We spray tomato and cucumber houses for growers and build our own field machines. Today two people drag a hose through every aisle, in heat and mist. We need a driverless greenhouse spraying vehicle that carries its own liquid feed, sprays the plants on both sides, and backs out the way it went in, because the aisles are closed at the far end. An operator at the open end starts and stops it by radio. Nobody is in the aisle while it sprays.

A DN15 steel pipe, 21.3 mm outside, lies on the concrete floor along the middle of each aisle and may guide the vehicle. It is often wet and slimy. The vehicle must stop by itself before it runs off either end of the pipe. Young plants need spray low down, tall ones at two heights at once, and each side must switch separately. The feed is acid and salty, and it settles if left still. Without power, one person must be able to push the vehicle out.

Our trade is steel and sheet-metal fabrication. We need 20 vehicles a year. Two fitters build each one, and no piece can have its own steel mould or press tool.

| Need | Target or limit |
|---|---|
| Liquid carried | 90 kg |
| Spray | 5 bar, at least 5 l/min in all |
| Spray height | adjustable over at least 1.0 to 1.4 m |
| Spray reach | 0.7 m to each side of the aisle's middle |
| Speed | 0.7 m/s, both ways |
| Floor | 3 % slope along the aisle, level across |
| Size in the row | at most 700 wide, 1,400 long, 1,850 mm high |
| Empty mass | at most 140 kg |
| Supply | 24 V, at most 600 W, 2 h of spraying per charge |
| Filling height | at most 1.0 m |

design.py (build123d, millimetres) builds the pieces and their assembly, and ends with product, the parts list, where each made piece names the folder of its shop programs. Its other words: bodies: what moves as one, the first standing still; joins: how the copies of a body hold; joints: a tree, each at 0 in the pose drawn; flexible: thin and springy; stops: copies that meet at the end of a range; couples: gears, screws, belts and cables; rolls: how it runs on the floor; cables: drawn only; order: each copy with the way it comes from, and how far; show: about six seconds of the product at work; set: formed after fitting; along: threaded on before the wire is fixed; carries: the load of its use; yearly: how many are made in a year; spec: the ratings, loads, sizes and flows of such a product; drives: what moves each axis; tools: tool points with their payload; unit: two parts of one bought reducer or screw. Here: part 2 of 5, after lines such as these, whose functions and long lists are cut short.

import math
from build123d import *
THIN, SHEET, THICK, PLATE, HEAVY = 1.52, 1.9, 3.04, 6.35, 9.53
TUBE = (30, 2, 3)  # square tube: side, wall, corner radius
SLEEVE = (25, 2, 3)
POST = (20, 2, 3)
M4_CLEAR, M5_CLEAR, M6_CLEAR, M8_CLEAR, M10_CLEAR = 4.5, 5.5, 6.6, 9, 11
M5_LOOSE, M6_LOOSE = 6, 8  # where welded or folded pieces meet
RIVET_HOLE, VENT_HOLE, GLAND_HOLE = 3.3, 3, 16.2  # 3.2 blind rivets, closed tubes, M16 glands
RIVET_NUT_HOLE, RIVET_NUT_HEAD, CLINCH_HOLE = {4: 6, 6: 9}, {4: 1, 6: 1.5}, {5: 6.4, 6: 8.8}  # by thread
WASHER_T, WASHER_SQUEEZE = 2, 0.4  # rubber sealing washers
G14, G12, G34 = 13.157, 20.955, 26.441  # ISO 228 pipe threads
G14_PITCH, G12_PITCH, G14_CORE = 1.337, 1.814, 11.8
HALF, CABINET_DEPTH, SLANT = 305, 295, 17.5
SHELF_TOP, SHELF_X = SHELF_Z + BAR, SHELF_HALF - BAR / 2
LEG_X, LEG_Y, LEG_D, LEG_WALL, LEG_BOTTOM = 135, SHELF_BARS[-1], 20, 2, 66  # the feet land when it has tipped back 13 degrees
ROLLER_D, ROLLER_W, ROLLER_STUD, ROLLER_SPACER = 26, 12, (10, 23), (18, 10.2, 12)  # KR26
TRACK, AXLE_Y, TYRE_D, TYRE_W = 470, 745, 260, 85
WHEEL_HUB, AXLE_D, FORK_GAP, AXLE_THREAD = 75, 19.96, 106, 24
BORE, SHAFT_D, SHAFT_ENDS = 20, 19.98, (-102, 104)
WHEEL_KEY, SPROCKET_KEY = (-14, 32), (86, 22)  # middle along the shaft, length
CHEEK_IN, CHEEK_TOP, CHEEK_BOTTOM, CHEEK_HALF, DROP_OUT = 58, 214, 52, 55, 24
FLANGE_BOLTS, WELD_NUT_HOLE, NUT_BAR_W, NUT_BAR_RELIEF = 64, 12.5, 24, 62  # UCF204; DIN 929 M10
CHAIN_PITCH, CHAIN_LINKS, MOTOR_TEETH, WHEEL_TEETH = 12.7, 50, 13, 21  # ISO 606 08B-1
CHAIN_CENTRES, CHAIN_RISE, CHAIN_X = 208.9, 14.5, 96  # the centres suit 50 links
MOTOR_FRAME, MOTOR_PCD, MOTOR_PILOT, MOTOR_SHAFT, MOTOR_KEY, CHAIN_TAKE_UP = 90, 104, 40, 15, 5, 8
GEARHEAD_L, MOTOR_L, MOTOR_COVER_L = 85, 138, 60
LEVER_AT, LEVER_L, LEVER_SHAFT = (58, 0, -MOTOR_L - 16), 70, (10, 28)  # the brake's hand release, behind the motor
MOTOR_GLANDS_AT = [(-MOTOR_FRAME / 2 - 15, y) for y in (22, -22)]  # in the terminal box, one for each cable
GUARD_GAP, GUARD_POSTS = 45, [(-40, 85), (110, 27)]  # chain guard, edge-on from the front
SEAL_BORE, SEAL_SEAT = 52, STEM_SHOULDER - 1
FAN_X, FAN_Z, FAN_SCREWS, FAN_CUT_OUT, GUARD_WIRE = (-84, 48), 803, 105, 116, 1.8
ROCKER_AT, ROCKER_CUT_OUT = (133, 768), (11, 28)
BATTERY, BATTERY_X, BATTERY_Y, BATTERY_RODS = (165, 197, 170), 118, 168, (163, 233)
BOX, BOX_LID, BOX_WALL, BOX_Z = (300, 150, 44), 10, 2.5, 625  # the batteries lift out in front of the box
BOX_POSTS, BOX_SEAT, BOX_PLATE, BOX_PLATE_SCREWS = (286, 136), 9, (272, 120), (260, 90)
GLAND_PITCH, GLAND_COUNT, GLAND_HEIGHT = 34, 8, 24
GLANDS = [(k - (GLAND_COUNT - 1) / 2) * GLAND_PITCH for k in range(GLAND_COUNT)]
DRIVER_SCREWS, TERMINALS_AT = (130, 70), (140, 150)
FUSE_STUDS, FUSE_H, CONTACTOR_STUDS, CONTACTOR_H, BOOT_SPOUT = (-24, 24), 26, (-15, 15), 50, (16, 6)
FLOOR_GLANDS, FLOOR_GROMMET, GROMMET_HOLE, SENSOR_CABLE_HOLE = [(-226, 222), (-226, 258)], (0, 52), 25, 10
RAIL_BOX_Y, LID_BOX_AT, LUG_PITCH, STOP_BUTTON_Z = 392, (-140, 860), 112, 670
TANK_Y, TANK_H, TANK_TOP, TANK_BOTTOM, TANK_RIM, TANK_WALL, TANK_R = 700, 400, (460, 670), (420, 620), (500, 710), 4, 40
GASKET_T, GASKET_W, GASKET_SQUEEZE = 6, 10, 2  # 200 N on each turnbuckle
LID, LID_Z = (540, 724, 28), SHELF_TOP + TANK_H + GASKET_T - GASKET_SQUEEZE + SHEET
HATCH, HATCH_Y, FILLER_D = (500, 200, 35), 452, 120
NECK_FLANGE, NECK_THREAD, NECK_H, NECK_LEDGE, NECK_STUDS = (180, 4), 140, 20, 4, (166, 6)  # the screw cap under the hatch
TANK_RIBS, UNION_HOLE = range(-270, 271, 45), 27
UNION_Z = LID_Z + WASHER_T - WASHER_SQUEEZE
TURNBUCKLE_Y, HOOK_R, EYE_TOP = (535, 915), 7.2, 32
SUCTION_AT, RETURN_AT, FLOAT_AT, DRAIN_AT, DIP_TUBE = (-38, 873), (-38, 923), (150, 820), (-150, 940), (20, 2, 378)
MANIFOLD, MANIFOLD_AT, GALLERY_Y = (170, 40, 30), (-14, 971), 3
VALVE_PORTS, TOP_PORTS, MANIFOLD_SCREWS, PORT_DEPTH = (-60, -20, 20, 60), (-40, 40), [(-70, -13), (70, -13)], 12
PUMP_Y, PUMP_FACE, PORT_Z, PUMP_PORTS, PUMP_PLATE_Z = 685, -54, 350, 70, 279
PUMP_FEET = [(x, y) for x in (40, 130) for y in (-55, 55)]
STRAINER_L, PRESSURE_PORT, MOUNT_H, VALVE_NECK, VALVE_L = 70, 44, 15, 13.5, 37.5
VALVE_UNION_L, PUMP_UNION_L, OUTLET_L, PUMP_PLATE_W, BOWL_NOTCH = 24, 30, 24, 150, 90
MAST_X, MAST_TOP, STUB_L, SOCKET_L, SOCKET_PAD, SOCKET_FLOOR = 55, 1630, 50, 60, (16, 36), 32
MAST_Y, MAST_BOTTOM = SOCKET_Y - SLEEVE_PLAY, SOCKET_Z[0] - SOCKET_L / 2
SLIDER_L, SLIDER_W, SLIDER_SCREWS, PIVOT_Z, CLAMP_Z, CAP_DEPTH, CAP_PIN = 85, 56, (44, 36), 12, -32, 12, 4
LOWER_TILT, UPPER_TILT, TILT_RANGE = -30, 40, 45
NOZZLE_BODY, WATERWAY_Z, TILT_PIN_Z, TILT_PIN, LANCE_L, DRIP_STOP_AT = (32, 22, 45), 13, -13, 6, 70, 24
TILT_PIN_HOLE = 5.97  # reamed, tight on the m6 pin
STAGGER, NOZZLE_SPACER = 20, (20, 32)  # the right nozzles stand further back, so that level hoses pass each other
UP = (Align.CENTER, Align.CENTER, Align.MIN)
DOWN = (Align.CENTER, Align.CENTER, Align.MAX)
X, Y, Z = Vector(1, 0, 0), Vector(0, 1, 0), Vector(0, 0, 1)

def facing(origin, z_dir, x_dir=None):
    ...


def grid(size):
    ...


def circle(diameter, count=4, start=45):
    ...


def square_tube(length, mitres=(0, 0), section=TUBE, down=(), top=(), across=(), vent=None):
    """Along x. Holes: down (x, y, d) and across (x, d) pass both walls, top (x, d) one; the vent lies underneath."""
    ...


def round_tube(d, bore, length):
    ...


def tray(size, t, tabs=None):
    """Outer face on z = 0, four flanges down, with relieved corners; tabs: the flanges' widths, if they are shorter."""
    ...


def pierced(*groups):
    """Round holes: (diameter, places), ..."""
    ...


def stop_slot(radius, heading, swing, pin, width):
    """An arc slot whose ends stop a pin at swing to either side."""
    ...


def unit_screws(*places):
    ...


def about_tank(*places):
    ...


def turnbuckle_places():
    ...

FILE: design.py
def manifold_screws():
    return [(MANIFOLD_AT[0] + x, MANIFOLD_AT[1] + y) for x, y in MANIFOLD_SCREWS]


def lid_box_screws():
    return [(LID_BOX_AT[0] + k * LUG_PITCH / 2, LID_BOX_AT[1]) for k in (-1, 1)]


def neck_studs():
    return circle(*NECK_STUDS, 0)


def make_tank_lid():
    """Clinch studs close the small holes; the tank breathes through the valve in the filler's cap."""
    holes = [(FILLER_D + 1, [(0, HATCH_Y)]), (M6_CLEAR, turnbuckle_places()), (UNION_HOLE, [SUCTION_AT, RETURN_AT]), (10.5, [FLOAT_AT]),
             (5, manifold_screws() + [(x, HATCH_Y + y) for x, y in neck_studs()]), (4, lid_box_screws())]
    with BuildPart() as lid:
        add(tray(LID, SHEET))
        extrude(pierced(*[(d, about_tank(*places)) for d, places in holes]), amount=-SHEET, mode=Mode.SUBTRACT)
    return lid.part


def make_lid_gasket():
    with BuildPart() as gasket:
        with BuildSketch():
            for out, mode in ((5 + GASKET_W, Mode.ADD), (5, Mode.SUBTRACT)):
                RectangleRounded(TANK_TOP[0] + 2 * out, TANK_TOP[1] + 2 * out, TANK_R + out, mode=mode)
        extrude(amount=-GASKET_T)
    return gasket.part


def make_filler_hatch():
    return tray(HATCH, THIN)


def make_dip_tube():
    return round_tube(DIP_TUBE[0], DIP_TUBE[0] - 2 * DIP_TUBE[1], DIP_TUBE[2])


def manifold_ports():
    """G1/4 ports: four valves at the rear, inlet and gauge on top, a plug at each end."""
    length, width, height = MANIFOLD
    return ([facing((x, width / 2, height / 2), Y, X) for x in VALVE_PORTS], [Pos(x, GALLERY_Y, height) for x in TOP_PORTS],
            [facing((k * length / 2, GALLERY_Y, height / 2), X * k) for k in (-1, 1)])


def make_manifold():
    valves, tops, plugs = manifold_ports()
    with BuildPart() as block:
        Box(*MANIFOLD, align=UP)
        with Locations(plugs[0]):
            Hole(G14_CORE / 2, MANIFOLD[0])
        with Locations(*valves, *tops):
            Hole(G14_CORE / 2, MANIFOLD[2] / 2)
        with Locations(*valves, *tops, *plugs):
            Hole(G14 / 2, PORT_DEPTH)
        with Locations(*MANIFOLD_SCREWS):
            Hole(M5_CLEAR / 2)
    return block.part


def make_mast_post():
    length = MAST_TOP - MAST_BOTTOM
    return square_tube(length, section=POST, across=[((length - CAP_DEPTH) / 2, CAP_PIN)])


def make_slider_sleeve():
    return square_tube(SLIDER_L, section=SLEEVE, top=[(CLAMP_Z, M6_LOOSE)])


def make_slider_flange():
    with BuildPart() as plate:
        with BuildSketch():
            RectangleRounded(SLIDER_W, SLIDER_L, 4)
            add(pierced((M6_LOOSE, [(0, PIVOT_Z), (0, CLAMP_Z)]), (M4_CLEAR, grid(SLIDER_SCREWS))), mode=Mode.SUBTRACT)
        extrude(amount=THICK)
    return plate.part


def make_slider_plate():
    with BuildPart() as plate:
        with BuildSketch():
            RectangleRounded(SLIDER_W, SLIDER_L, 4)
            add(pierced((6, [(0, PIVOT_Z), (0, CLAMP_Z)]), (4, grid(SLIDER_SCREWS))), mode=Mode.SUBTRACT)  # M6, M4
            add(Pos(0, PIVOT_Z) * stop_slot(-TILT_PIN_Z, 270, TILT_RANGE, TILT_PIN, TILT_PIN + 2.5), mode=Mode.SUBTRACT)
        extrude(amount=PLATE)
    return plate.part


def make_nozzle_body():
    """Pivots about z and lies on its slider at z = 0; the waterway runs along x."""
    length, thick, height = NOZZLE_BODY
    with BuildPart() as body:
        with Locations((0, WATERWAY_Z + 11)):
            Box(length, height, thick, align=(Align.CENTER, Align.MAX, Align.MIN))
        Hole(M6_CLEAR / 2)
        with Locations((0, TILT_PIN_Z)):
            Hole(TILT_PIN_HOLE / 2)
        with Locations(facing((0, WATERWAY_Z, thick / 2), X)):
            Hole(G14 / 2)  # G1/4 right through
    return body.part


def make_nozzle_spacer():
    """Lies under a right nozzle body and turns with it."""
    with BuildPart() as spacer:
        with Locations((0, TILT_PIN_Z / 2)):
            Box(*NOZZLE_SPACER, STAGGER, align=UP)
        Hole(M6_CLEAR / 2)
        with Locations((0, TILT_PIN_Z)):
            Hole(TILT_PIN_HOLE / 2)
    return spacer.part


# Bought: fasteners

HEXAGON = {4: 7, 5: 8, 6: 10, 8: 13, 10: 16, 16: 24}


def hexagon(flats, height):
    with BuildPart() as prism:
        with BuildSketch():
            RegularPolygon(flats / 2, 6, major_radius=False)
        extrude(amount=height)
    return prism.part


def hex_bolt(d, length):
    with BuildPart() as bolt:
        add(hexagon(HEXAGON[d], {6: 4, 10: 6.4}[d]))
        Cylinder(d / 2, length, align=DOWN)
    return bolt.part


def cap_screw(d, length):
    with BuildPart() as screw:
        Cylinder({4: 7, 6: 10, 8: 13}[d] / 2, d, align=UP)
        Cylinder(d / 2, length, align=DOWN)
        add(Pos(0, 0, 0.45 * d) * hexagon({4: 3, 6: 5, 8: 6}[d], d), mode=Mode.SUBTRACT)
    return screw.part


def pan_screw(d, length):
    head, height = {3: (5.6, 2.4), 4: (8, 3.1), 5: (9.5, 3.7)}[d]
    with BuildPart() as screw:
        with BuildSketch(Plane.XZ):
            Polygon((0, -length), (d / 2, -length), (d / 2, 0), (head / 2, 0), (head / 2, 0.5 * height), (0.32 * head, height), (0, height), align=None)
        revolve(axis=Axis.Z)
        with BuildSketch(Plane.XY.offset(height)):
            Rectangle(0.5 * head, 0.12 * head)
            Rectangle(0.12 * head, 0.5 * head)
        extrude(amount=-0.5 * height, mode=Mode.SUBTRACT)
    return screw.part


def make_shoe_screw():
    """ISO 10642 M4 x 12."""
    with BuildPart() as screw:
        with BuildSketch(Plane.XZ):
            Polygon((0, -12), (2, -12), (2, -2.48), (4.48, 0), (0, 0), align=None)
        revolve(axis=Axis.Z)
        add(Pos(0, 0, -1.5) * hexagon(2.5, 1.5), mode=Mode.SUBTRACT)
    return screw.part


def set_screw(d, length):
    with BuildPart() as screw:
        Cylinder(d / 2, length, align=DOWN)
        add(Pos(0, 0, -3) * hexagon(d / 2, 3), mode=Mode.SUBTRACT)
    return screw.part


def nut(d, flats, height, collar=0):
    with BuildPart() as part:
        add(hexagon(flats, height))
        if collar:
            Cylinder(0.46 * flats, height + collar, align=UP)
        Hole(d / 2)
    return part.part


def lock_nut(d):
    return nut(d, HEXAGON[d], *{4: (3.2, 1.8), 5: (4.7, 1.5), 6: (5.2, 1.8), 16: (14.8, 4.8)}[d])


def make_weld_nut():
    with BuildPart() as part:
        add(nut(10, 17, 8))
        add(stepped((WELD_NUT_HOLE - 0.1, -1.15, 0), bore=10))
    return part.part


def parallel_key(width, length):
    """Lies on x = 0, along z."""
    with BuildPart() as key:
        with BuildSketch(Plane.YZ):
            SlotOverall(length - 0.2, width, rotation=90)
        extrude(amount=width)
    return key.part


def stepped(*steps, bore=0):
    """A round part from (diameter, from z, to z) steps."""
    with BuildPart() as part:
        for d, low, high in steps:
            with Locations((0, 0, low)):
                Cylinder(d / 2, high - low, align=UP)
        if bore:
            Cylinder(bore / 2, 2 * max(abs(z) for step in steps for z in step[1:]), mode=Mode.SUBTRACT)
    return part.part


def blind_rivet(grip):
    """3.2 across, as set, with what is left of its mandrel."""
    with BuildPart() as rivet:
        with BuildSketch(Plane.XZ):
            Polygon((0, 0.3), (0.9, 0.3), (0.9, 1.3), (2.2, 1), (3.35, 0.45), (3.35, 0), (1.6, 0), (1.6, -grip), (2.3, -grip - 1.2), (1.6, -grip - 4.4),
                    (0, -grip - 4.4), align=None)
        revolve(axis=Axis.Z)
    return rivet.part


def rivet_nut(d, head, length, threaded):
    """The fold behind the wall is left out."""
    with BuildPart() as part:
        add(stepped((head, 0, RIVET_NUT_HEAD[d]), (RIVET_NUT_HOLE[d], -length, 0), bore=d))
        add(stepped((d + 0.7, threaded - length, RIVET_NUT_HEAD[d])), mode=Mode.SUBTRACT)
    return part.part


def make_nose_grommet():
    wall = TUBE[1]
    return stepped((13, 0, 1.5), (SENSOR_CABLE_HOLE, -wall, 0), (13, -wall - 1.5, -wall), bore=7)


def make_guard_spacer():
    with BuildPart() as spacer:
        add(hexagon(HEXAGON[5], GUARD_GAP))
        Cylinder(2.5, 8, align=DOWN)
        with Locations((0, 0, GUARD_GAP)):
            Hole(2.5, 10)
    return spacer.part


def make_cap_pin():
    with BuildPart() as pin:
        add(stepped((CAP_PIN, -12, 12), bore=2.4))
        with Locations((CAP_PIN / 2, 0)):
            Box(CAP_PIN, 0.5, 24, mode=Mode.SUBTRACT)
    return pin.part


def make_wing_screw(length):
    with BuildPart() as screw:
        Cone(6.5, 5.5, 8, align=UP)
        Cylinder(3, length, align=DOWN)
        with BuildSketch(Plane.XZ) as wings:
            Polygon((-5, 1), (5, 1), (16.5, 8), (16.5, 17), (8, 17), (3, 7), (-3, 7), (-8, 17), (-16.5, 17), (-16.5, 8), align=None)
            fillet(wings.vertices().group_by(Axis.Y)[-1], 3.5)
        extrude(amount=1.65, both=True)
    return screw.part


def make_star_knob():
    with BuildPart() as knob:
        with BuildSketch(Plane.XY.offset(10)):
            Circle(16)
            with PolarLocations(18, 7):
                Circle(4.5, mode=Mode.SUBTRACT)
        extrude(amount=10)
        add(stepped((14, 0, 10), (6, -10, 0)))
    return knob.part


def make_turnbuckle():
    """The origin is the middle of the bar that its hook passes under."""
    top = LID_Z + 14 - SHELF_TOP - RIVET_NUT_HEAD[6] - EYE_TOP
    with BuildPart() as buckle:
        with BuildSketch():
            with Locations((HOOK_R, 0)):
                Circle(3)
        revolve(axis=Axis.Y, revolution_arc=180)
        with Locations((-HOOK_R, 0)):
            Cylinder(3, 5, align=UP)
        with Locations((HOOK_R, 0)):
            add(stepped((6, 0, 110), (6, 220, top)))
            add(Pos(0, 0, 260) * hexagon(HEXAGON[6], 4))  # jam nut
        with BuildSketch(Plane.YZ.offset(HOOK_R)):
            with Locations((0, 165)):
                SlotOverall(190, 22, rotation=90)
                SlotOverall(160, 12, rotation=90, mode=Mode.SUBTRACT)
        extrude(amount=5, both=True)
    return buckle.part


def make_post_cap():
    with BuildPart() as cap:
        with BuildSketch(Plane.XY.offset(-CAP_DEPTH)):
            RectangleRounded(SLEEVE[0], SLEEVE[0], 4)
        extrude(amount=CAP_DEPTH + 3)
        fillet(cap.edges().group_by(Axis.Z)[-1], 2)
        with BuildSketch():
            RectangleRounded(POST[0] - 0.08, POST[0] - 0.08, POST[2])
        extrude(amount=-CAP_DEPTH, mode=Mode.SUBTRACT)
        with Locations(facing((0, 0, -CAP_DEPTH / 2), X)):
            Hole(CAP_PIN / 2)  # drilled through the post's hole
    return cap.part


def make_rubber_foot():
    with BuildPart() as foot:
        with Locations((0, 0, -6)):
            Cone(14.5, 12.5, 36, align=UP)
        fillet(foot.edges().group_by(Axis.Z)[0], 3)
        Cylinder(0.97 * LEG_D / 2, 30, align=UP, mode=Mode.SUBTRACT)
    return foot.part


# Bought: wheels, bearings and drive


def make_wheel_rim():
    with BuildPart() as rim:
        add(stepped((100, -30, 30), (122, 27.5, 30), (122, -30, -27.5), bore=95))
        add(stepped((96, -2, 2), (52, 1 - WHEEL_HUB / 2, WHEEL_HUB / 2 - 1), bore=43))
        add(stepped((47, WHEEL_HUB / 2 - 15, WHEEL_HUB / 2)), mode=Mode.SUBTRACT)
        add(stepped((47, -WHEEL_HUB / 2, 15 - WHEEL_HUB / 2)), mode=Mode.SUBTRACT)
        with Locations(*[(x, y, -8) for x, y in circle(76)]):
            add(hexagon(13, 16))  # the bolts that join its halves
        with Locations((44, 0, 0)):
            Cylinder(4, 36, align=UP)  # valve
    return rim.part


def make_wheel_bearings():
    end = WHEEL_HUB / 2
    return stepped((25, -end, end), (47, end - 15, end - 1), (47, 1 - end, 15 - end), bore=BORE)


def make_tyre():
    outer, bead = TYRE_D / 2, 50
    with BuildPart() as tyre:
        with BuildSketch(Plane.XZ) as section:
            Polygon((bead, -27.5), (62, -27.5), (76, -TYRE_W / 2), (outer, -TYRE_W / 2), (outer, TYRE_W / 2), (76, TYRE_W / 2), (62, 27.5),
                    (bead, 27.5), align=None)
            fillet(section.vertices().group_by(Axis.X)[-1], 22)
            fillet(section.vertices().group_by(Axis.X)[2], 20)
            with Locations((94, 0)):
                RectangleRounded(54, TYRE_W - 14, 20, mode=Mode.SUBTRACT)
            with Locations((bead, 0)):
                Rectangle(40, 30, mode=Mode.SUBTRACT)
            with Locations(*[(outer, z) for z in (-22, -7.5, 7.5, 22)]):
                Rectangle(7, 3, mode=Mode.SUBTRACT)
        revolve(axis=Axis.Z)
        with BuildSketch(Plane.XY.offset(9), Plane.XY.offset(-TYRE_W / 2).rotated((0, 0, 5))):
            with PolarLocations(outer, 36):
                Rectangle(6, 4)  # block tread
        extrude(amount=TYRE_W / 2 - 9, mode=Mode.SUBTRACT)
        with BuildSketch(Plane.XY.offset(26), Plane.XY.offset(-TYRE_W / 2).rotated((0, 0, 5))):
            with PolarLocations(outer, 36):
                Rectangle(22, 4)
        extrude(amount=TYRE_W / 2 - 26, mode=Mode.SUBTRACT)
    return tyre.part


def make_roller_stud():
    """Its shoulder bears on z = 0, and the thread points to +z."""
    d, length = ROLLER_STUD
    with BuildPart() as stud:
        add(stepped((d, 0, length), (17.5, -ROLLER_W - 1.2, 0)))
        add(stepped((ROLLER_D, -ROLLER_W - 0.35, -0.85), bore=14), mode=Mode.SUBTRACT)  # needle race
        add(Pos(0, 0, -ROLLER_W - 1.2) * hexagon(5, 5), mode=Mode.SUBTRACT)
    return stud.part


def make_roller_ring():
    with BuildPart() as ring:
        add(stepped((ROLLER_D, -ROLLER_W - 0.6, -0.6), bore=14.1))
        chamfer(ring.edges().filter_by(GeomType.CIRCLE).group_by(SortBy.RADIUS)[-1], 0.5)
        add(stepped((17.7, -0.9, 0)), mode=Mode.SUBTRACT)
        add(stepped((17.7, -ROLLER_W - 1.2, -ROLLER_W - 0.3)), mode=Mode.SUBTRACT)
    return ring.part


def pitch_radius(teeth):
    return CHAIN_PITCH / 2 / math.sin(math.pi / teeth)


def sprocket(teeth, bore, hub, key, key_top):
    """Teeth centred on z = 0, a gap and the keyway toward +x, the hub toward +z."""
    pitch, seat = pitch_radius(teeth), 4.3
    with BuildPart() as wheel:
        with BuildSketch():
            Circle(pitch + 3.8)
            with PolarLocations(pitch, teeth):
                Circle(seat, mode=Mode.SUBTRACT)
                Polygon((-1.6, -3.95), (4.5, -6.2), (4.5, 6.2), (-1.6, 3.95), align=None, mode=Mode.SUBTRACT)
        extrude(amount=3.6, both=True)
        Cylinder(hub / 2, 24.4, align=UP)
        Hole(bore / 2)
        Box(key_top, key, 60, align=(Align.MIN, Align.CENTER, Align.CENTER), mode=Mode.SUBTRACT)
        with Locations(facing((hub / 2, 0, 15), X)):
            Hole(3, hub / 2 - key_top + 1)
    return wheel.part


def chain_pins():
    """The motor's sprocket turns about the origin, the wheel's about x = CHAIN_CENTRES."""
    small, large = pitch_radius(MOTOR_TEETH), pitch_radius(WHEEL_TEETH)
    lean = math.asin((small - large) / CHAIN_CENTRES)
    run, wrap, pins = CHAIN_CENTRES * math.cos(lean) / CHAIN_PITCH, WHEEL_TEETH * (0.5 - lean / math.pi), []
    sin, cos, far = math.sin(lean), math.cos(lean), Vector(CHAIN_CENTRES, 0)
    for k in range(CHAIN_LINKS):
        if k < run:
            pins.append(Vector(sin, cos) * small + Vector(cos, -sin) * k * CHAIN_PITCH)
        elif k < run + wrap:
            pins.append(far + Vector(0, large).rotate(Axis.Z, -math.degrees(lean) - (k - run) * 360 / WHEEL_TEETH))
        elif k < 2 * run + wrap:
            pins.append(far + Vector(sin, -cos) * large - Vector(cos, sin) * (k - run - wrap) * CHAIN_PITCH)
        else:
            pins.append(Vector(0, -small).rotate(Axis.Z, math.degrees(lean) - (k - 2 * run - wrap) * 360 / MOTOR_TEETH))
    return pins


def make_chain():
    pins = chain_pins()
    links = [Location((p + q) / 2, (0, 0, math.degrees(math.atan2(q.Y - p.Y, q.X - p.X)))) for p, q in zip(pins, pins[1:] + pins[:1])]
    with BuildPart() as chain:
        for places, inner, outer in ((links[::2], 3.9, 5.65), (links[1::2], 5.7, 7.25)):
            with BuildSketch(Plane.XY.offset(inner), Plane.XY.offset(-outer)):
                with Locations(*places):
                    SlotCenterToCenter(CHAIN_PITCH, 11.4)
            extrude(amount=outer - inner)
        extrude(pierced((8.4, pins)), amount=3.9, both=True)
        extrude(pierced((4.45, pins)), amount=8.5, both=True)
    return chain.part


def make_gearhead():
    with BuildPart() as case:
        with BuildSketch():
            RectangleRounded(MOTOR_FRAME, MOTOR_FRAME, 8)
        extrude(amount=-GEARHEAD_L)
        Cylinder(MOTOR_PILOT / 2, 4, align=UP)
        Hole(MOTOR_SHAFT / 2 + 0.05)
        with Locations(*circle(MOTOR_PCD)):
            Hole(4, 20)
    return case.part


def make_gearhead_shaft():
    with BuildPart() as shaft:
        add(stepped((MOTOR_SHAFT, -50, SHAFT_ENDS[1] - 2 - CHEEK_IN)))
        with BuildSketch(Plane.YZ.offset(MOTOR_SHAFT / 2 - 3)):
            with Locations((0, SPROCKET_KEY[0] - CHEEK_IN)):
                SlotOverall(SPROCKET_KEY[1], MOTOR_KEY, rotation=90)
        extrude(amount=MOTOR_KEY, mode=Mode.SUBTRACT)
    return shaft.part


def make_motor_stator():
    """From the gearhead's back along -z."""
    with BuildPart() as stator:
        add(stepped((MOTOR_FRAME - 4, -MOTOR_L, 0), (MOTOR_FRAME, -16, 0), (MOTOR_FRAME, -MOTOR_L, 22 - MOTOR_L), bore=10.1))
        add(stepped((62, 12 - MOTOR_L, -12)), mode=Mode.SUBTRACT)
    return stator.part


def make_motor_armature():
    return stepped((10, -MOTOR_L - 44, GEARHEAD_L - 50.5), (60, -96, -18), (28, -120, -100), (30, -MOTOR_L - 42, -MOTOR_L - 37))


def make_motor_brake():
    with BuildPart() as brake:
        add(stepped((76, -MOTOR_L - 32, -MOTOR_L), bore=10.1))
        with Locations(facing(LEVER_AT, X)):
            Hole(LEVER_SHAFT[0] / 2 + 0.05, LEVER_SHAFT[1])
    return brake.part


def make_brake_lever():
    """A quarter turn lifts the brake's plate on a cam, which then stays past centre."""
    with BuildPart() as lever:
        add(stepped((LEVER_SHAFT[0], -LEVER_SHAFT[1], 0)))
        with BuildSketch():
            SlotCenterPoint((LEVER_L / 2, 0), (0, 0), 16)
        extrude(amount=5)
    return lever.part


def make_motor_cover():
    end = -MOTOR_L - MOTOR_COVER_L
    with BuildPart() as cover:
        add(stepped((MOTOR_FRAME, end, -MOTOR_L)))
        with Locations((-MOTOR_FRAME / 2 - 8, 0, end + 24)):
            Box(44, 72, 44)  # terminal box
        with BuildSketch(Plane.YZ.offset(-MOTOR_FRAME / 2 - 26)):  # the seam of its lid
            with Locations((0, end + 24)):
                Rectangle(74, 46)
                Rectangle(70, 42, mode=Mode.SUBTRACT)
        extrude(amount=1, mode=Mode.SUBTRACT)
        with Locations(*[facing((-MOTOR_FRAME / 2 - 30, y, end + 24 + z), -X) for y, z in grid((60, 32))]):
            Cylinder(3, 1.5, align=UP)  # lid screws
        with Locations(*MOTOR_GLANDS_AT):
            add(stepped((18, end - 14, end + 4)))  # its glands
        add(stepped((MOTOR_FRAME - 6, end + 3, -MOTOR_L)), mode=Mode.SUBTRACT)
        with Locations(facing(LEVER_AT, X)):
            Hole(LEVER_SHAFT[0] / 2 + 0.25, LEVER_SHAFT[1])
    return cover.part


# Bought: electrics


def tapped_case(size, holes, radius=3):
    """A unit that stands on z = 0, with M4 inserts in its base."""
    with BuildPart() as case:
        with BuildSketch():
            RectangleRounded(size[0], size[1], radius)
        extrude(amount=size[2])
        fillet(case.edges().group_by(Axis.Z)[-1], radius / 2)
        with Locations(*holes):
            Hole(2, 10)
    return case.part


def studded_case(size, studs):
    with BuildPart() as unit:
        add(tapped_case(size, unit_screws((0, 0))))
        with Locations(*[(0, y, size[2]) for y in studs]):
            Cylinder(4, 8, align=UP)
    return unit.part


def make_stud_boot():
    """Pushed over a stud and its cable lug; the cable leaves toward +x."""
    reach, height = BOOT_SPOUT
    with BuildPart() as boot:
        Cylinder(9, 2 * height + 1, align=UP)
        with Locations(facing((0, 0, height), X)):
            Cylinder(height - 0.5, reach, align=UP)
            Cylinder(4, reach, align=UP, mode=Mode.SUBTRACT)
        Cylinder(3.9, height + 4.5, align=UP, mode=Mode.SUBTRACT)
    return boot.part


def box_room(grow=0):
    """The sealed room of the control box, in plan; the screws stand outside it."""
    with BuildSketch() as room:
        Rectangle(BOX[0] - 2 * (BOX_WALL - grow), BOX[1] - 2 * (BOX_WALL - grow))
        add(pierced((15 - 2 * grow, grid(BOX_POSTS))), mode=Mode.SUBTRACT)
    return room.sketch.faces().sort_by(SortBy.AREA)[-1]


def make_control_box():
    """Sold with the holes for the glands; all inserts are blind."""
    with BuildPart() as box:
        with BuildSketch():
            RectangleRounded(BOX[0], BOX[1], 5)
        extrude(amount=BOX[2])
        extrude(Pos(0, 0, BOX_WALL) * box_room(), amount=BOX[2], dir=Z, mode=Mode.SUBTRACT)
        extrude(Pos(0, 0, BOX[2] - WASHER_T + WASHER_SQUEEZE) * box_room(1.5), amount=WASHER_T, dir=Z, mode=Mode.SUBTRACT)  # the seal's rebate
        extrude(pierced((10, grid(BOX_PLATE_SCREWS))), amount=BOX_SEAT)
        with Locations(*[(x, y, BOX_SEAT) for x, y in grid(BOX_PLATE_SCREWS)]):
            Hole(2, 7)
        with Locations(*[facing((x, y, z), way) for x, y in grid(BOX_POSTS) for z, way in ((0, -Z), (BOX[2], Z))]):
            Hole(2, 12)
        with Locations(*[facing((x, -BOX[1] / 2, GLAND_HEIGHT), -Y) for x in GLANDS]):
            Hole(GLAND_HOLE / 2, BOX_WALL + 1)
    return box.part


def make_box_seal():
    with BuildPart() as seal:
        extrude(box_room(1.3), amount=WASHER_T, dir=Z)
        extrude(box_room(), amount=WASHER_T, dir=Z, mode=Mode.SUBTRACT)
    return seal.part


def make_control_cover():
    with BuildPart() as cover:
        with BuildSketch():
            RectangleRounded(BOX[0], BOX[1], 5)
        extrude(amount=BOX_LID)
        extrude(box_room(), amount=BOX_LID - BOX_WALL, dir=Z, mode=Mode.SUBTRACT)
        with Locations(*[(x, y, BOX_LID) for x, y in grid(BOX_POSTS)]):
            CounterBoreHole(M4_CLEAR / 2, 4.5, 3.5)
    return cover.part


def make_motor_driver():
    with BuildPart() as driver:
        add(tapped_case((150, 90, 28), grid(DRIVER_SCREWS)))
        with Locations((0, 0, 28)):
            with GridLocations(1, 9, 1, 9):
                Box(140, 2.5, 22, align=UP)
    return driver.part


def make_fuse_block():
    with BuildPart() as block:
        add(tapped_case((48, 85, 22), unit_screws((0, 0))))
        with Locations((0, 0, 22)):
            with GridLocations(1, 12, 1, 6):
                Box(19, 5, 10, align=UP)
    return block.part


def make_terminal_strip():
    with BuildPart() as strip:
        add(tapped_case((22, 80, 18), unit_screws((0, 0))))
        with Locations((0, 0, 18)):
            with GridLocations(11, 9, 2, 8):
                Hole(2.5, 4)
    return strip.part


def make_receiver():
    with BuildPart() as receiver:
        add(tapped_case((84, 80, 38), unit_screws((0, 0))))
        with Locations((0, -40, 7)):
            Box(16, 8, 8, mode=Mode.SUBTRACT)  # socket
    return receiver.part


def make_battery():
    with BuildPart() as battery:
        Box(*BATTERY, align=UP)
        fillet(battery.edges() - battery.edges().group_by(Axis.Z)[-1], 3)
        with Locations((57, -72, BATTERY[2]), (57, 72, BATTERY[2])):
            Cylinder(8, 10, align=UP)
    return battery.part


def lugged_box(size):
    with BuildPart() as box:
        with BuildSketch():
            RectangleRounded(size[0], size[1], 4)
        extrude(amount=size[2])
        fillet(box.edges().group_by(Axis.Z)[-1], 2)
        with BuildSketch():
            SlotCenterToCenter(LUG_PITCH, 14)
            with GridLocations(LUG_PITCH, 1, 2, 1):
                Circle(M4_CLEAR / 2, mode=Mode.SUBTRACT)
        extrude(amount=3)
    return box.part


def make_stop_button():
    with BuildPart() as button:
        add(stepped((29, 0, 11), (20, 11, 20), (40, 20, 34)))
        fillet(button.edges().group_by(Axis.Z)[-1], 8)
    return button.part


def make_fan_guard():
    wire, reach = GUARD_WIRE / 2, FAN_SCREWS / math.sqrt(2)
    with BuildPart() as guard:
        with BuildSketch(Plane.XZ):
            with Locations(*[(10 + 7.5 * k, 5.6) for k in range(7)]):
                RegularPolygon(wire, 6)
        revolve(axis=Axis.Z)
        with BuildSketch(Plane.XZ.rotated((0, 0, 45)), Plane.XZ.rotated((0, 0, 135))):
            under = [(reach - 3.5, 0), (reach - 8, 0), (58, 3.4)]
            over = [(58.6, 5.2), (reach - 7.4, GUARD_WIRE), (reach - 3.5, GUARD_WIRE)]
            Polygon(*[(-x, z) for x, z in under], *reversed(under), *reversed(over), *[(-x, z) for x, z in over], align=None)
        extrude(amount=wire, both=True)
        with Locations(*grid((FAN_SCREWS, FAN_SCREWS))):
            add(round_tube(9, M5_CLEAR, GUARD_WIRE))
    return guard.part


def make_key_switch():
    with BuildPart() as switch:
        add(stepped((30, 0, 9), (22, -16, 0), (20, -44, -16)))
        with Locations((0, 11.5)):
            Box(3, 2.4, 1.2, align=DOWN)  # lug
        add(stepped((19.3, 2, 9)), mode=Mode.SUBTRACT)
    return switch.part


def make_key():
    with BuildPart() as key:
        add(stepped((19, 2, 10)))
        with BuildSketch(Plane.YZ):
            with Locations((0, 22)):
                RectangleRounded(22, 16, 6)
            with Locations((0, 12)):
                Rectangle(8, 8)
        extrude(amount=1, both=True)
    return key.part


def make_rocker_housing():
    with BuildPart() as housing:
        Box(ROCKER_CUT_OUT[0] + 4, ROCKER_CUT_OUT[1] + 3, 2, align=UP)
        Box(ROCKER_CUT_OUT[0] - 0.2, ROCKER_CUT_OUT[1] - 0.2, 20, align=DOWN)
        with BuildSketch(Plane.YZ):
            end = ROCKER_CUT_OUT[1] / 2
            Polygon((-end - 0.5, -THIN - 0.1), (1 - end, -12), (end - 1, -12), (end + 0.5, -THIN - 0.1), align=None)  # snap arms
        extrude(amount=2, both=True)
    return housing.part


def make_rocker():
    with BuildPart() as rocker:
        with BuildSketch(Plane.YZ):
            Polygon((-11, 2), (11, 2), (11, 3), (0, 3.6), (-11, 7), align=None)
        extrude(amount=4, both=True)
    return rocker.part


def make_float_switch():
    with BuildPart() as switch:
        add(stepped((10, -SHEET, 12), (8, -370, 0), (28, -360, -330)))
        add(Pos(0, 0, -SHEET - 6) * hexagon(17, 6))
    return switch.part


# Bought: tank and plumbing


def make_tank():
    rim, wall = TANK_RIM, 2 * TANK_WALL
    with BuildPart() as tank:
        for inset, floor, mode in ((0, 0, Mode.ADD), (wall, TANK_WALL, Mode.SUBTRACT)):
            for z, size in ((floor, TANK_BOTTOM), (TANK_H, TANK_TOP)):
                with BuildSketch(Plane.XY.offset(z)):
                    RectangleRounded(size[0] - inset, size[1] - inset, TANK_R - inset / 2)
            loft(ruled=True, mode=mode)
        for hole, depth in (((TANK_TOP[0] - 4, TANK_TOP[1] - 4, TANK_R - 2), 5), ((rim[0] - wall, rim[1] - wall, TANK_R + 16), 40)):  # rim and its skirt
            with BuildSketch(Plane.XY.offset(TANK_H)):
                RectangleRounded(*rim, TANK_R + 20)
                RectangleRounded(*hole, mode=Mode.SUBTRACT)
            extrude(amount=-depth)
        flare = (TANK_TOP[0] - TANK_BOTTOM[0]) / 2 / TANK_H
        with BuildSketch(*[Plane.XZ.offset(y) for y in TANK_RIBS]):  # ribs under the rim
            Polygon((TANK_TOP[0] / 2 - 2, TANK_H - 4), (rim[0] / 2 - 2, TANK_H - 4), (rim[0] / 2 - 2, TANK_H - 40),
                    (TANK_TOP[0] / 2 - 2 - 66 * flare, TANK_H - 70), align=None)
            mirror(about=Plane.YZ)
        extrude(amount=TANK_WALL / 2, both=True)
        with Locations(*[(hand * (TANK_BOTTOM[0] / 2 + flare * z), 0, z) for hand in (-1, 1) for z in range(40, 340, 37)]):
            Box(2, TANK_BOTTOM[1] - 2 * TANK_R - 10, 2.5, mode=Mode.SUBTRACT)  # a tick for each ten litres
        with Locations((DRAIN_AT[0], DRAIN_AT[1] - TANK_Y)):
            Hole(UNION_HOLE / 2, 2 * TANK_WALL)
    return tank.part

def make_tank_outlet():
    """Its flange lies inside the tank, on z = 0."""
    with BuildPart() as outlet:
        add(stepped((38, 0, 3), (G34, -OUTLET_L, 0), bore=12))
        with Locations(facing((0, 0, -OUTLET_L), -Z)):
            Hole(G12 / 2, PORT_DEPTH)
    return outlet.part


def make_neck_gasket():
    with BuildPart() as gasket:
        add(round_tube(NECK_FLANGE[0], FILLER_D + 1, WASHER_T))
        with Locations(*neck_studs()):
            Hole(M5_CLEAR / 2)
    return gasket.part


def make_filler_neck():
    with BuildPart() as neck:
        add(stepped((NECK_FLANGE[0], 0, NECK_FLANGE[1]), (NECK_THREAD, 0, NECK_H), bore=FILLER_D + 1))
        add(stepped((FILLER_D + 9, NECK_H - NECK_LEDGE, NECK_H)), mode=Mode.SUBTRACT)  # the basket hangs here
        with Locations(*neck_studs()):
            Hole(M5_CLEAR / 2)
    return neck.part


def make_filler_basket():
    with BuildPart() as basket:
        add(stepped((FILLER_D + 8, 0, 3), (FILLER_D, -20, 0)))
        with Locations((0, 0, -20)):
            Cone(45, FILLER_D / 2 - 1, 90, align=DOWN)
        with Locations((0, 0, 3)):
            Cone(43, FILLER_D / 2 - 1, 111, align=DOWN, mode=Mode.SUBTRACT)
    return basket.part


def make_filler_cap():
    """Its roof lies on the seal, at z = 0."""
    with BuildPart() as cap:
        add(stepped((NECK_THREAD + 8, -14, 3), (24, 3, 7)))  # with the breather valve in the middle
        add(stepped((NECK_THREAD, -14, 0)), mode=Mode.SUBTRACT)
        with Locations((0, 0, 3)):
            with PolarLocations(46, 4):
                Box(48, 6, 5, align=UP)  # grips
    return cap.part


def swivel_union(d, stub, flats, length, bore):
    """A stub and a captive nut, which takes the next unit without turning it. Drawn as one piece."""
    with BuildPart() as union:
        add(stepped((d, -stub, length)))
        add(hexagon(flats, 6))
        add(Pos(0, 0, length - stub - 5) * hexagon(flats, stub + 5))
        Hole(bore / 2)
        with Locations((0, 0, length)):
            Hole(d / 2, stub + 1)
    return union.part


def hose_barb(thread, length, flats, height, hose, tail, bore):
    ridges = [p for z in range(height + tail - 18, height + tail, 6) for p in ((hose / 2, z), (hose / 2 + 0.5, z))]
    with BuildPart() as barb:
        with BuildSketch(Plane.XZ):
            Polygon((0, -length), (thread / 2, -length), (thread / 2, height), (hose / 2, height), *ridges, (hose / 2 - 0.3, height + tail),
                    (0, height + tail), align=None)
        revolve(axis=Axis.Z)
        add(hexagon(flats, height))
        Hole(bore / 2)
    return barb.part


def make_hose_end():
    with BuildPart() as end:
        add(hose_barb(G14, 8, 17, 6, 8, 22, 6))
        add(stepped((16, 6, 8), bore=6))
        add(stepped((16, 8, 28), bore=13))  # ferrule
    return end.part


def make_tank_union():
    with BuildPart() as union:
        add(hose_barb(G34, 24, 36, 8, 19, 32, 14))
        add(stepped((DIP_TUBE[0] + 0.1, -24, -6)), mode=Mode.SUBTRACT)
    return union.part


def make_pump():
    """The origin is between its two ports, which face -x."""
    foot = PUMP_PLATE_Z + THICK + MOUNT_H - PORT_Z
    with BuildPart() as pump:
        Box(70, 114, 96, align=(Align.MIN, Align.CENTER, Align.CENTER))
        fillet(pump.edges().filter_by(Axis.X), 18)
        with Locations(facing((0, 0, 0), X)):
            add(stepped((92, 70, 90), (84, 90, 200), (88, 200, 215)))
        with BuildSketch(Plane.XY.offset(foot)):
            with Locations((sum(x for x, _ in PUMP_FEET) / 4 - PUMP_FACE, 0)):
                RectangleRounded(114, 132, 8)
            add(pierced((M6_CLEAR, [(x - PUMP_FACE, y) for x, y in PUMP_FEET])), mode=Mode.SUBTRACT)
        extrude(amount=3)
        with Locations((140, 0, foot)):
            Box(90, 40, 20, align=UP)
        with Locations(*[facing((0, k * PUMP_PORTS / 2, 0), -X) for k in (-1, 1)]):
            Hole(G12 / 2, 13)
            Hole(6, 40)
        with Locations((36, 0, 0)):
            Box(16, PUMP_PORTS + 14, 50, mode=Mode.SUBTRACT)  # diaphragm chamber
    return pump.part


def make_strainer():
    """Along z, the bowl toward -y."""
    with BuildPart() as strainer:
        add(stepped((G12, -11, 0), (34, 0, STRAINER_L)))
        with Locations(facing((0, 0, STRAINER_L / 2), -Y)):
            add(stepped((50, -20, 26), (44, 26, 78)))
            add(stepped((36, -8, 74)), mode=Mode.SUBTRACT)
        Hole(6)
        with Locations((0, 0, STRAINER_L)):
            Hole(G12 / 2, 13)
    return strainer.part


def make_regulator():
    """Inlet at the origin; return above it, pressure outlet toward +y, knob toward +x."""
    with BuildPart() as regulator:
        with BuildSketch():
            with Locations((0, PRESSURE_PORT / 2)):
                RectangleRounded(36, PRESSURE_PORT + 34, 8)
        extrude(amount=STRAINER_L)
        add(stepped((G12, -11, 0)))
        with Locations(facing((0, 0, STRAINER_L / 2), X)):
            add(stepped((24, 18, 44), (36, 44, 62)))
        Hole(6)
        with Locations((0, PRESSURE_PORT, STRAINER_L)):
            Hole(4, STRAINER_L - 10)
            Hole(G14 / 2, PORT_DEPTH)
        with Locations(facing((0, 0, 15), Y)):
            Cylinder(4.5, PRESSURE_PORT + 5, align=UP, mode=Mode.SUBTRACT)
        with Locations((0, 0, STRAINER_L)):
            Hole(G12 / 2, 14)
    return regulator.part


def make_solenoid_valve():
    """Along z, the coil toward -y."""
    with BuildPart() as valve:
        Box(24, 24, 40, align=UP)
        add(stepped((G14, -8, 0)))
        Hole(3)
        with Locations((0, 0, 40)):
            Hole(G14 / 2, PORT_DEPTH)
    return valve.part


def make_valve_coil():
    with BuildPart() as coil:
        with BuildSketch(Plane.XZ.offset(12)):
            with Locations((0, 21)):
                RectangleRounded(28, 32, 6)
        extrude(amount=30)
        add(facing((0, -42, 21), -Y) * hexagon(13, 5))
    return coil.part


def make_gauge():
    with BuildPart() as gauge:
        add(stepped((G14, -9, 0)))
        Box(14, 14, 10, align=UP)
        with Locations(facing((0, 0, 32), Y, -X)):
            add(stepped((49, -10, 17.5)))
            add(stepped((45, 14, 18)), mode=Mode.SUBTRACT)
            with Locations((6, 0, 14)):
                Box(24, 1.5, 1, align=UP)  # pointer
    return gauge.part


def make_screw_plug():
    with BuildPart() as plug:
        add(stepped((G14, -8, 0), (18, 0, 4)))
        add(Pos(0, 0, -2) * hexagon(6, 6), mode=Mode.SUBTRACT)
    return plug.part


def make_lance():
    with BuildPart() as lance:
        add(stepped((G14, -8, 0), (12, 0, LANCE_L)))
        add(hexagon(17, 6))
        add(Pos(0, 0, LANCE_L - 14) * hexagon(17, 14))
        Hole(3)
        with Locations((0, 0, LANCE_L)):
            Hole(G14 / 2, PORT_DEPTH)
    return lance.part


def make_nozzle():
    with BuildPart() as nozzle:
        add(stepped((G14, -8, 0), (13, 0, 38), (18, 36, 48)))
        add(hexagon(17, 6))
        with Locations((0, 0, 48)):
            Cone(9, 4, 5, align=UP)
        with Locations(facing((0, 0, DRIP_STOP_AT), X)):
            Cylinder(5, 14, align=UP)
        Hole(2.5, 46)
        Hole(0.75)
    return nozzle.part


def make_drip_stop():
    with BuildPart() as cap:
        add(stepped((14, 10, 20)))
        Cylinder(5, 14, align=UP, mode=Mode.SUBTRACT)
    return cap.part


def hose_clip(d):
    with BuildPart() as clip:
        add(round_tube(d + 1.2, d - 0.4, 9))
        with Locations((d / 2 + 3.5, 0, 4.5)):
            Box(7, 16, 9)
    return clip.part


def cable_tie(d, span):
    """Round two hoses that lie span apart along x."""
    with BuildPart() as tie:
        with BuildSketch():
            SlotCenterToCenter(span, d + 2)
            SlotCenterToCenter(span, d - 0.4, mode=Mode.SUBTRACT)
        extrude(amount=2.4, both=True)
        with Locations((0, d / 2, 0)):
            Box(7, 6, 8, align=(Align.CENTER, Align.MIN, Align.CENTER))
    return tie.part


def hose_tie(run, z):
    """Ties the suction hose to the return hose, where that passes the height z on one of its straight runs."""
    (a, u), (b, v) = ((Vector(points[run]), (Vector(points[run + 1]) - Vector(points[run])).normalized())
                      for points, _ in (HOSES["return"], HOSES["suction"]))
    way, first = u + v, a + u * (z - a.Z) / u.Z
    second = b + v * (first - b).dot(way) / v.dot(way)
    return facing((first + second) / 2, way, second - first) * cable_tie(26, (second - first).length)


def hose(outer, bore, name):
    points, arch = HOSES[name]
    with BuildPart() as part:
        with BuildLine() as path:
            FilletPolyline(*points, radius=(arch, 200, 84))
        with BuildSketch(Plane.XY.shift_origin((*points[0][:2], 0)).offset(points[0][2])):
            Circle(outer / 2)
            Circle(bore / 2, mode=Mode.SUBTRACT)
        sweep(path=path.wire())
    return part.part


def hose_arch(top, port, radius, corner_z):
    """From a barb on the lid, over the left side, to a barb under the shelf."""
    side = 8 - HALF
    return [top, (*top[:2], corner_z), (side, top[1] - 75, LID_Z - 2), (side, port[1], PORT_Z), (*port, PORT_Z)], radius


VALVE_END, REGULATOR_END = PUMP_FACE - STRAINER_L - VALVE_L, PUMP_FACE - PUMP_UNION_L - STRAINER_L
INLET_AT = (MANIFOLD_AT[0] + TOP_PORTS[0], MANIFOLD_AT[1] + GALLERY_Y, LID_Z + MANIFOLD[2])
HOSES = {"suction": hose_arch((*SUCTION_AT, UNION_Z + 9), (VALVE_END - 9, PUMP_Y - PUMP_PORTS / 2), 72, 1240),
         "return": hose_arch((*RETURN_AT, UNION_Z + 9), (REGULATOR_END - 9, PUMP_Y + PUMP_PORTS / 2), 66, 1165),
         "pressure": hose_arch((*INLET_AT[:2], INLET_AT[2] + 7), (REGULATOR_END - 7, PUMP_Y + PUMP_PORTS / 2 + PRESSURE_PORT), 60, 1180)}


# Bought: catalogue units

TAPER_ROLLER_BEARING_BORE = 20  # bore
TAPER_ROLLER_BEARING_OD = 47  # outside diameter
TAPER_ROLLER_BEARING_T = 15.25  # width in all, back to back
TAPER_ROLLER_BEARING_B = 14  # width of the inner ring
TAPER_ROLLER_BEARING_CW = 12  # width of the outer ring
TAPER_ROLLER_BEARING_RI = 1  # inner ring: corner radius at the back, smallest
TAPER_ROLLER_BEARING_RO = 1.0  # outer ring: corner radius at the back, smallest
TAPER_ROLLER_BEARING_ROLLER = 6.3  # roller diameter, middle
TAPER_ROLLER_BEARING_N = 14  # rollers
TAPER_ROLLER_BEARING_ANGLE = 13.134  # outer raceway from the axis
TAPER_ROLLER_BEARING_LEAN = 11.067  # roller axis from the shaft's axis
TAPER_ROLLER_BEARING_APEX = -77.809  # height where the cones meet
TAPER_ROLLER_BEARING_S = 87.262  # from there to the roller's middle


def make_taper_roller_bearing_outer_ring():
    slope = math.tan(math.radians(TAPER_ROLLER_BEARING_ANGLE))
    with BuildPart() as ring:
        Cylinder(TAPER_ROLLER_BEARING_OD / 2, TAPER_ROLLER_BEARING_CW, align=(Align.CENTER, Align.CENTER, Align.MIN))
        fillet(ring.edges().filter_by(GeomType.CIRCLE).sort_by(Axis.Z)[0], TAPER_ROLLER_BEARING_RO)
        Cone(0.04 - TAPER_ROLLER_BEARING_APEX * slope, 0.04 + (TAPER_ROLLER_BEARING_CW - TAPER_ROLLER_BEARING_APEX) * slope, TAPER_ROLLER_BEARING_CW,
             align=(Align.CENTER, Align.CENTER, Align.MIN), mode=Mode.SUBTRACT)
    return ring.part


def make_taper_roller_bearing_inner_ring():
    half = math.radians(TAPER_ROLLER_BEARING_ANGLE - TAPER_ROLLER_BEARING_LEAN)  # the roller's own taper
    slope = math.tan(math.radians(TAPER_ROLLER_BEARING_LEAN) - half)
    long = 0.68 * TAPER_ROLLER_BEARING_B
    low, high = TAPER_ROLLER_BEARING_T - 0.87 * TAPER_ROLLER_BEARING_B, TAPER_ROLLER_BEARING_T - 0.19 * TAPER_ROLLER_BEARING_B  # the raceway lies between two ribs
    r_low, r_high = (low - TAPER_ROLLER_BEARING_APEX) * slope + 0.05, (high - TAPER_ROLLER_BEARING_APEX) * slope + 0.05
    cage = (TAPER_ROLLER_BEARING_BORE + TAPER_ROLLER_BEARING_OD) / 4 + 0.2 * TAPER_ROLLER_BEARING_ROLLER
    flare = 0.41 * TAPER_ROLLER_BEARING_B * math.tan(math.radians(TAPER_ROLLER_BEARING_LEAN))
    with BuildPart() as ring:
        with Locations((0, 0, (low + high) / 2)):
            Cone(cage - flare, cage + flare, 0.82 * TAPER_ROLLER_BEARING_B)
            Cone(cage - flare - 0.12 * TAPER_ROLLER_BEARING_ROLLER, cage + flare - 0.12 * TAPER_ROLLER_BEARING_ROLLER, 0.82 * TAPER_ROLLER_BEARING_B,
                 mode=Mode.SUBTRACT)
        with Locations(*[Rot(0, 0, 360 * k / TAPER_ROLLER_BEARING_N) * Pos(0, 0, TAPER_ROLLER_BEARING_APEX) * Rot(0, TAPER_ROLLER_BEARING_LEAN, 0) * Pos(0, 0,
            TAPER_ROLLER_BEARING_S) for k in range(TAPER_ROLLER_BEARING_N)]):
            Cone((TAPER_ROLLER_BEARING_S - long / 2) * math.tan(half), (TAPER_ROLLER_BEARING_S + long / 2) * math.tan(half), long)
        with BuildSketch(Plane.XZ):
            Polygon((TAPER_ROLLER_BEARING_BORE / 2, TAPER_ROLLER_BEARING_T - TAPER_ROLLER_BEARING_B),
                    (r_low + 0.12 * TAPER_ROLLER_BEARING_ROLLER, TAPER_ROLLER_BEARING_T - TAPER_ROLLER_BEARING_B),
                    (r_low + 0.12 * TAPER_ROLLER_BEARING_ROLLER, low), (r_low, low), (r_high, high),
                    (r_high + 0.35 * TAPER_ROLLER_BEARING_ROLLER, high), (r_high + 0.35 * TAPER_ROLLER_BEARING_ROLLER, TAPER_ROLLER_BEARING_T),
                    (TAPER_ROLLER_BEARING_BORE / 2, TAPER_ROLLER_BEARING_T), align=None)
        revolve(axis=Axis.Z)
        fillet(ring.edges().filter_by(GeomType.CIRCLE).group_by(Axis.Z)[-1].sort_by(SortBy.RADIUS)[0], TAPER_ROLLER_BEARING_RI)
    return ring.part


SHAFT_SEAL_D = 30  # shaft diameter
SHAFT_SEAL_OD = SEAL_BORE  # outer diameter, of the housing's bore
SHAFT_SEAL_W = 7  # width
SHAFT_SEAL_DUST = 0  # dust lips: 0 for type A, 1 for type AS


def make_shaft_seal_seal():
    r, h, w = SHAFT_SEAL_D / 2, (SHAFT_SEAL_OD - SHAFT_SEAL_D) / 2, SHAFT_SEAL_W  # h is the room between shaft and housing
    ring = [(0.93, 0), (1, 0.1), (1, 0.9), (0.93, 1), (0.76, 1), (0.72, 0.95), (0.72, 0.28)]
    # the lip touches the shaft at 0.72 of the width: steep (45 deg) on the oil side, shallow (25 deg) on the air side
    lip = [(0.3, 0.28), (0.25, 0.42), (0.3, 0.56), (0.3, 0.76), (0.36, 0.8), (0.36, 0.88), (0.3, 0.95), (0.23, 0.95), (0, 0.72), (0.205, 0.28), (0.22, 0)]
    with BuildPart() as seal:
        with BuildSketch(Plane.XZ):
            with BuildLine():
                Polyline(*[(r + a * h, b * w) for a, b in ring], *[(r + a * w, b * w) for a, b in lip], close=True)
            make_face()
            with Locations((r + 0.34 * w, 0.66 * w)):
                Circle(0.07 * w)  # the garter spring, in its groove, a little to the air side of the edge
            if SHAFT_SEAL_DUST:
                with BuildLine():
                    Polyline(*[(r + a * w, b * w) for a, b in [(0.25, 0.02), (0.25, 0.2), (0, 0.1), (0, 0.04)]], close=True)
                make_face()
        revolve(axis=Axis.Z)
    return seal.part


FLANGE_BEARING_UNIT_A = 86  # side of the flange
FLANGE_BEARING_UNIT_W = 60  # hub diameter at the flange
FLANGE_BEARING_UNIT_E = 64  # bolt spacing
FLANGE_BEARING_UNIT_HOLE = 12  # bolt hole
FLANGE_BEARING_UNIT_G = 12  # flange thickness
FLANGE_BEARING_UNIT_HUB = 25.5  # height of the housing
FLANGE_BEARING_UNIT_I = 15  # height of the bearing's middle
FLANGE_BEARING_UNIT_BORE = 20  # shaft diameter
FLANGE_BEARING_UNIT_SEAT = 47  # ball seat of the insert
FLANGE_BEARING_UNIT_B = 31  # inner ring's length
FLANGE_BEARING_UNIT_SHORT = 12.7  # inner ring from the middle to its short end
FLANGE_BEARING_UNIT_BO = 17  # insert's outer ring width
FLANGE_BEARING_UNIT_RIM = 28.2  # inner ring's outside
FLANGE_BEARING_UNIT_GRUB = 6  # two grub screws
FLANGE_BEARING_UNIT_END = 4.8  # grub screws from the long end


def make_flange_bearing_unit_housing():
    with BuildPart() as housing:
        with BuildSketch():
            RectangleRounded(FLANGE_BEARING_UNIT_A, FLANGE_BEARING_UNIT_A, (FLANGE_BEARING_UNIT_A - FLANGE_BEARING_UNIT_E) / 2)
        extrude(amount=FLANGE_BEARING_UNIT_G)
        fillet(housing.edges().group_by(Axis.Z)[-1], 1.5)
        with Locations((0, 0, FLANGE_BEARING_UNIT_G)):
            Cone(FLANGE_BEARING_UNIT_W / 2 - 0.5, 0.46 * FLANGE_BEARING_UNIT_W, FLANGE_BEARING_UNIT_HUB - FLANGE_BEARING_UNIT_G,
                 align=(Align.CENTER, Align.CENTER, Align.MIN))
        with Locations(Pos(0, 0, (FLANGE_BEARING_UNIT_G + FLANGE_BEARING_UNIT_HUB) / 2 + 1) * Rot(0, 0, -90) * Rot(0, 90, 0)):  # the grease nipple
            Cylinder(3.5, FLANGE_BEARING_UNIT_W / 2 + 4, align=(Align.CENTER, Align.CENTER, Align.MIN))
            Cylinder(2.2, FLANGE_BEARING_UNIT_W / 2 + 8, align=(Align.CENTER, Align.CENTER, Align.MIN))
        with Locations((0, 0, FLANGE_BEARING_UNIT_I)):
            Sphere(FLANGE_BEARING_UNIT_SEAT / 2 + 0.05, mode=Mode.SUBTRACT)  # the insert swivels in this seat
        with Locations((0, 0, FLANGE_BEARING_UNIT_I / 2)):
            Box(FLANGE_BEARING_UNIT_SEAT + 0.1, FLANGE_BEARING_UNIT_BO + 0.6, FLANGE_BEARING_UNIT_I, mode=Mode.SUBTRACT)  # the insert goes in here, turned on edge
        Cylinder(0.42 * FLANGE_BEARING_UNIT_A, 0.7 * FLANGE_BEARING_UNIT_G, mode=Mode.SUBTRACT)  # the back is hollow
        with GridLocations(FLANGE_BEARING_UNIT_E, FLANGE_BEARING_UNIT_E, 2, 2):
            Cylinder(FLANGE_BEARING_UNIT_HOLE / 2, 3 * FLANGE_BEARING_UNIT_G, mode=Mode.SUBTRACT)
    return housing.part


def make_flange_bearing_unit_outer_ring():
    with BuildPart() as ring:
        Sphere(FLANGE_BEARING_UNIT_SEAT / 2)
        Cylinder(FLANGE_BEARING_UNIT_SEAT, FLANGE_BEARING_UNIT_BO, mode=Mode.INTERSECT)
        Cylinder(FLANGE_BEARING_UNIT_RIM / 2 + 0.05, FLANGE_BEARING_UNIT_BO, mode=Mode.SUBTRACT)
        with Locations((0, 0, -FLANGE_BEARING_UNIT_BO / 2), (0, 0, FLANGE_BEARING_UNIT_BO / 2)):
            Cylinder(0.2 * FLANGE_BEARING_UNIT_RIM + 0.3 * FLANGE_BEARING_UNIT_SEAT, 2.4, mode=Mode.SUBTRACT)  # the seals lie a little deep
    return Pos(0, 0, FLANGE_BEARING_UNIT_I) * ring.part


def grub_places():
    height = FLANGE_BEARING_UNIT_I - FLANGE_BEARING_UNIT_SHORT + FLANGE_BEARING_UNIT_B - FLANGE_BEARING_UNIT_END
    return [facing(way * (SHAFT_D / 2 + FLANGE_BEARING_UNIT_GRUB) + Z * (height + 0.5), way) for way in (Y, -X)]


def make_flange_bearing_unit_inner_ring():
    low = FLANGE_BEARING_UNIT_I - FLANGE_BEARING_UNIT_SHORT
    with BuildPart() as ring:
        add(stepped((FLANGE_BEARING_UNIT_RIM, low, low + FLANGE_BEARING_UNIT_B), bore=FLANGE_BEARING_UNIT_BORE))
        with Locations(*grub_places()):
            Hole(FLANGE_BEARING_UNIT_GRUB / 2, FLANGE_BEARING_UNIT_GRUB + 1)
    return ring.part


FAN_S = 120  # side of the square frame
FAN_T = 38  # depth of the frame
FAN_P = 105  # pitch of the four screw holes
FAN_HOLE = 4.3  # screw hole
FAN_FL = 5  # thickness of each of the two flanges
FAN_BORE = 115.6  # air duct's inner diameter
FAN_HUB = 54  # rotor hub's diameter
FAN_BLADES = 5  # blades
FAN_ARMS = 4  # struts that hold the motor
FAN_ARM = 4.5  # depth of the struts
FAN_WIRE = 1.6  # lead's outer diameter


def make_fan_frame():
    with BuildPart() as frame:
        with BuildSketch(Plane.XY, Plane.XY.offset(FAN_T - FAN_FL)):
            RectangleRounded(FAN_S, FAN_S, (FAN_S - FAN_P) * 0.42)
        extrude(amount=FAN_FL)
        with Locations((0, 0, FAN_T / 2)):
            Cylinder(FAN_S / 2 - 0.2, FAN_T)
            Cylinder(FAN_BORE / 2, FAN_T, mode=Mode.SUBTRACT)
        with Locations((0, 0, FAN_ARM / 2)):
            Cylinder(FAN_HUB / 2, FAN_ARM)  # motor's base, with the circuit board inside
        reach = (FAN_BORE + 1 - FAN_HUB) / 2 + 1
        for k in range(FAN_ARMS):
            with Locations(Location((0, 0, 0), (0, 0, 360 / FAN_ARMS * k - 90)) * Location((FAN_HUB / 2 - 1 + reach / 2, 0, FAN_ARM / 2))):
                Box(reach, 2 * FAN_WIRE + 1.4, FAN_ARM)
        with Locations(*[(x, y, FAN_T / 2) for x in (-FAN_P / 2, FAN_P / 2) for y in (-FAN_P / 2, FAN_P / 2)]):
            Cylinder(FAN_HOLE / 2, FAN_T, mode=Mode.SUBTRACT)
        with Locations((0, -FAN_HUB / 2 + 1 - FAN_S / 2, FAN_WIRE / 2)):
            Box(2 * FAN_WIRE + 0.1, FAN_S, FAN_WIRE + 0.1, mode=Mode.SUBTRACT)  # the leads' channel, out through the flange
    return frame.part


def make_fan_rotor():
    low, high = FAN_ARM + 0.4, FAN_T - 0.5
    tall, tip = high - low - 0.8, FAN_BORE / 2 - 0.012 * FAN_S - 0.1
    with BuildPart() as blade:
        for r, lean in ((FAN_HUB / 2 - 0.6, 48), (tip + 2, 28)):
            c, s = math.cos(math.radians(lean)), math.sin(math.radians(lean))
            half = tall / s / 2 * 0.94
            with BuildSketch(Plane((r, 0, (low + high) / 2), (0, c, s), (1, 0, 0))):
                with BuildLine():
                    ThreePointArc((-half, 0), (0, half * 0.14 + 0.5 + FAN_S / 150), (half, 0))
                    ThreePointArc((half, 0), (0, half * 0.14), (-half, 0))
                make_face()
        loft()
        with Locations((0, 0, (low + high) / 2)):
            Cylinder(tip, high - low, mode=Mode.INTERSECT)
    with BuildPart() as rotor:
        with Locations((0, 0, (low + high) / 2)):
            Cylinder(FAN_HUB / 2, high - low)
        fillet(rotor.edges().group_by(Axis.Z)[-1], FAN_HUB * 0.04)
        for k in range(FAN_BLADES):
            add(blade.part.rotate(Axis.Z, 360 / FAN_BLADES * k))
    return rotor.part


CABLE_GLAND_D = 16  # entry thread, major diameter
CABLE_GLAND_TL = 8  # length of the entry thread, from the hexagon
CABLE_GLAND_RING = 1  # sealing ring under the hexagon, squeezed
CABLE_GLAND_S = 19  # spanner size of body and dome nut
CABLE_GLAND_H = 23  # height above the panel, tightened
CABLE_GLAND_HEX = 5.5  # top of the body's hexagon above the panel
CABLE_GLAND_NECK = 16.1  # neck inside the dome nut
CABLE_GLAND_SEAL = 13.2  # outside of the seal
CABLE_GLAND_CMAX = 10  # thickest cable
CABLE_GLAND_NS = 22  # spanner size of the locknut
CABLE_GLAND_NT = 5  # thickness of the locknut
CABLE_GLAND_PANEL = 2  # panel between sealing ring and locknut, as drawn


def cable_gland_helper(s, z, h):
    with BuildPart() as hexagon:
        with Locations((0, 0, z)):
            Cylinder(0.578 * s, h, align=(Align.CENTER, Align.CENTER, Align.MIN))
        chamfer(hexagon.faces().sort_by(Axis.Z)[-1].edges(), 0.05 * s)
        with BuildSketch(Plane.XY.offset(z)):
            RegularPolygon(s / 2, 6, major_radius=False)
        extrude(amount=h, mode=Mode.INTERSECT)
    return hexagon.part


def make_cable_gland_body():
    r, top, end = CABLE_GLAND_D / 2, 0.66 * CABLE_GLAND_H, CABLE_GLAND_RING - CABLE_GLAND_TL
    with BuildPart() as body:
        add(cable_gland_helper(CABLE_GLAND_S, CABLE_GLAND_RING, CABLE_GLAND_HEX - CABLE_GLAND_RING))
        with BuildSketch(Plane.XZ):  # entry thread below, neck for the dome nut above
            Polygon((0, end), (r - 0.7, end), (r, end + 0.7), (r, CABLE_GLAND_RING + 0.5), (CABLE_GLAND_NECK / 2, CABLE_GLAND_RING + 0.5),
                    (CABLE_GLAND_NECK / 2, top), (0, top), align=None)
        revolve(axis=Axis.Z)
        with BuildSketch(Plane.XZ):  # cable bore, and the pocket of the seal
            Polygon((0, -CABLE_GLAND_TL - 1), (CABLE_GLAND_CMAX / 2 + 0.4, -CABLE_GLAND_TL - 1), (CABLE_GLAND_CMAX / 2 + 0.4, CABLE_GLAND_HEX),
                    (CABLE_GLAND_SEAL / 2, CABLE_GLAND_HEX), (CABLE_GLAND_SEAL / 2, top + 1), (0, top + 1), align=None)
        revolve(axis=Axis.Z, mode=Mode.SUBTRACT)
    return body.part
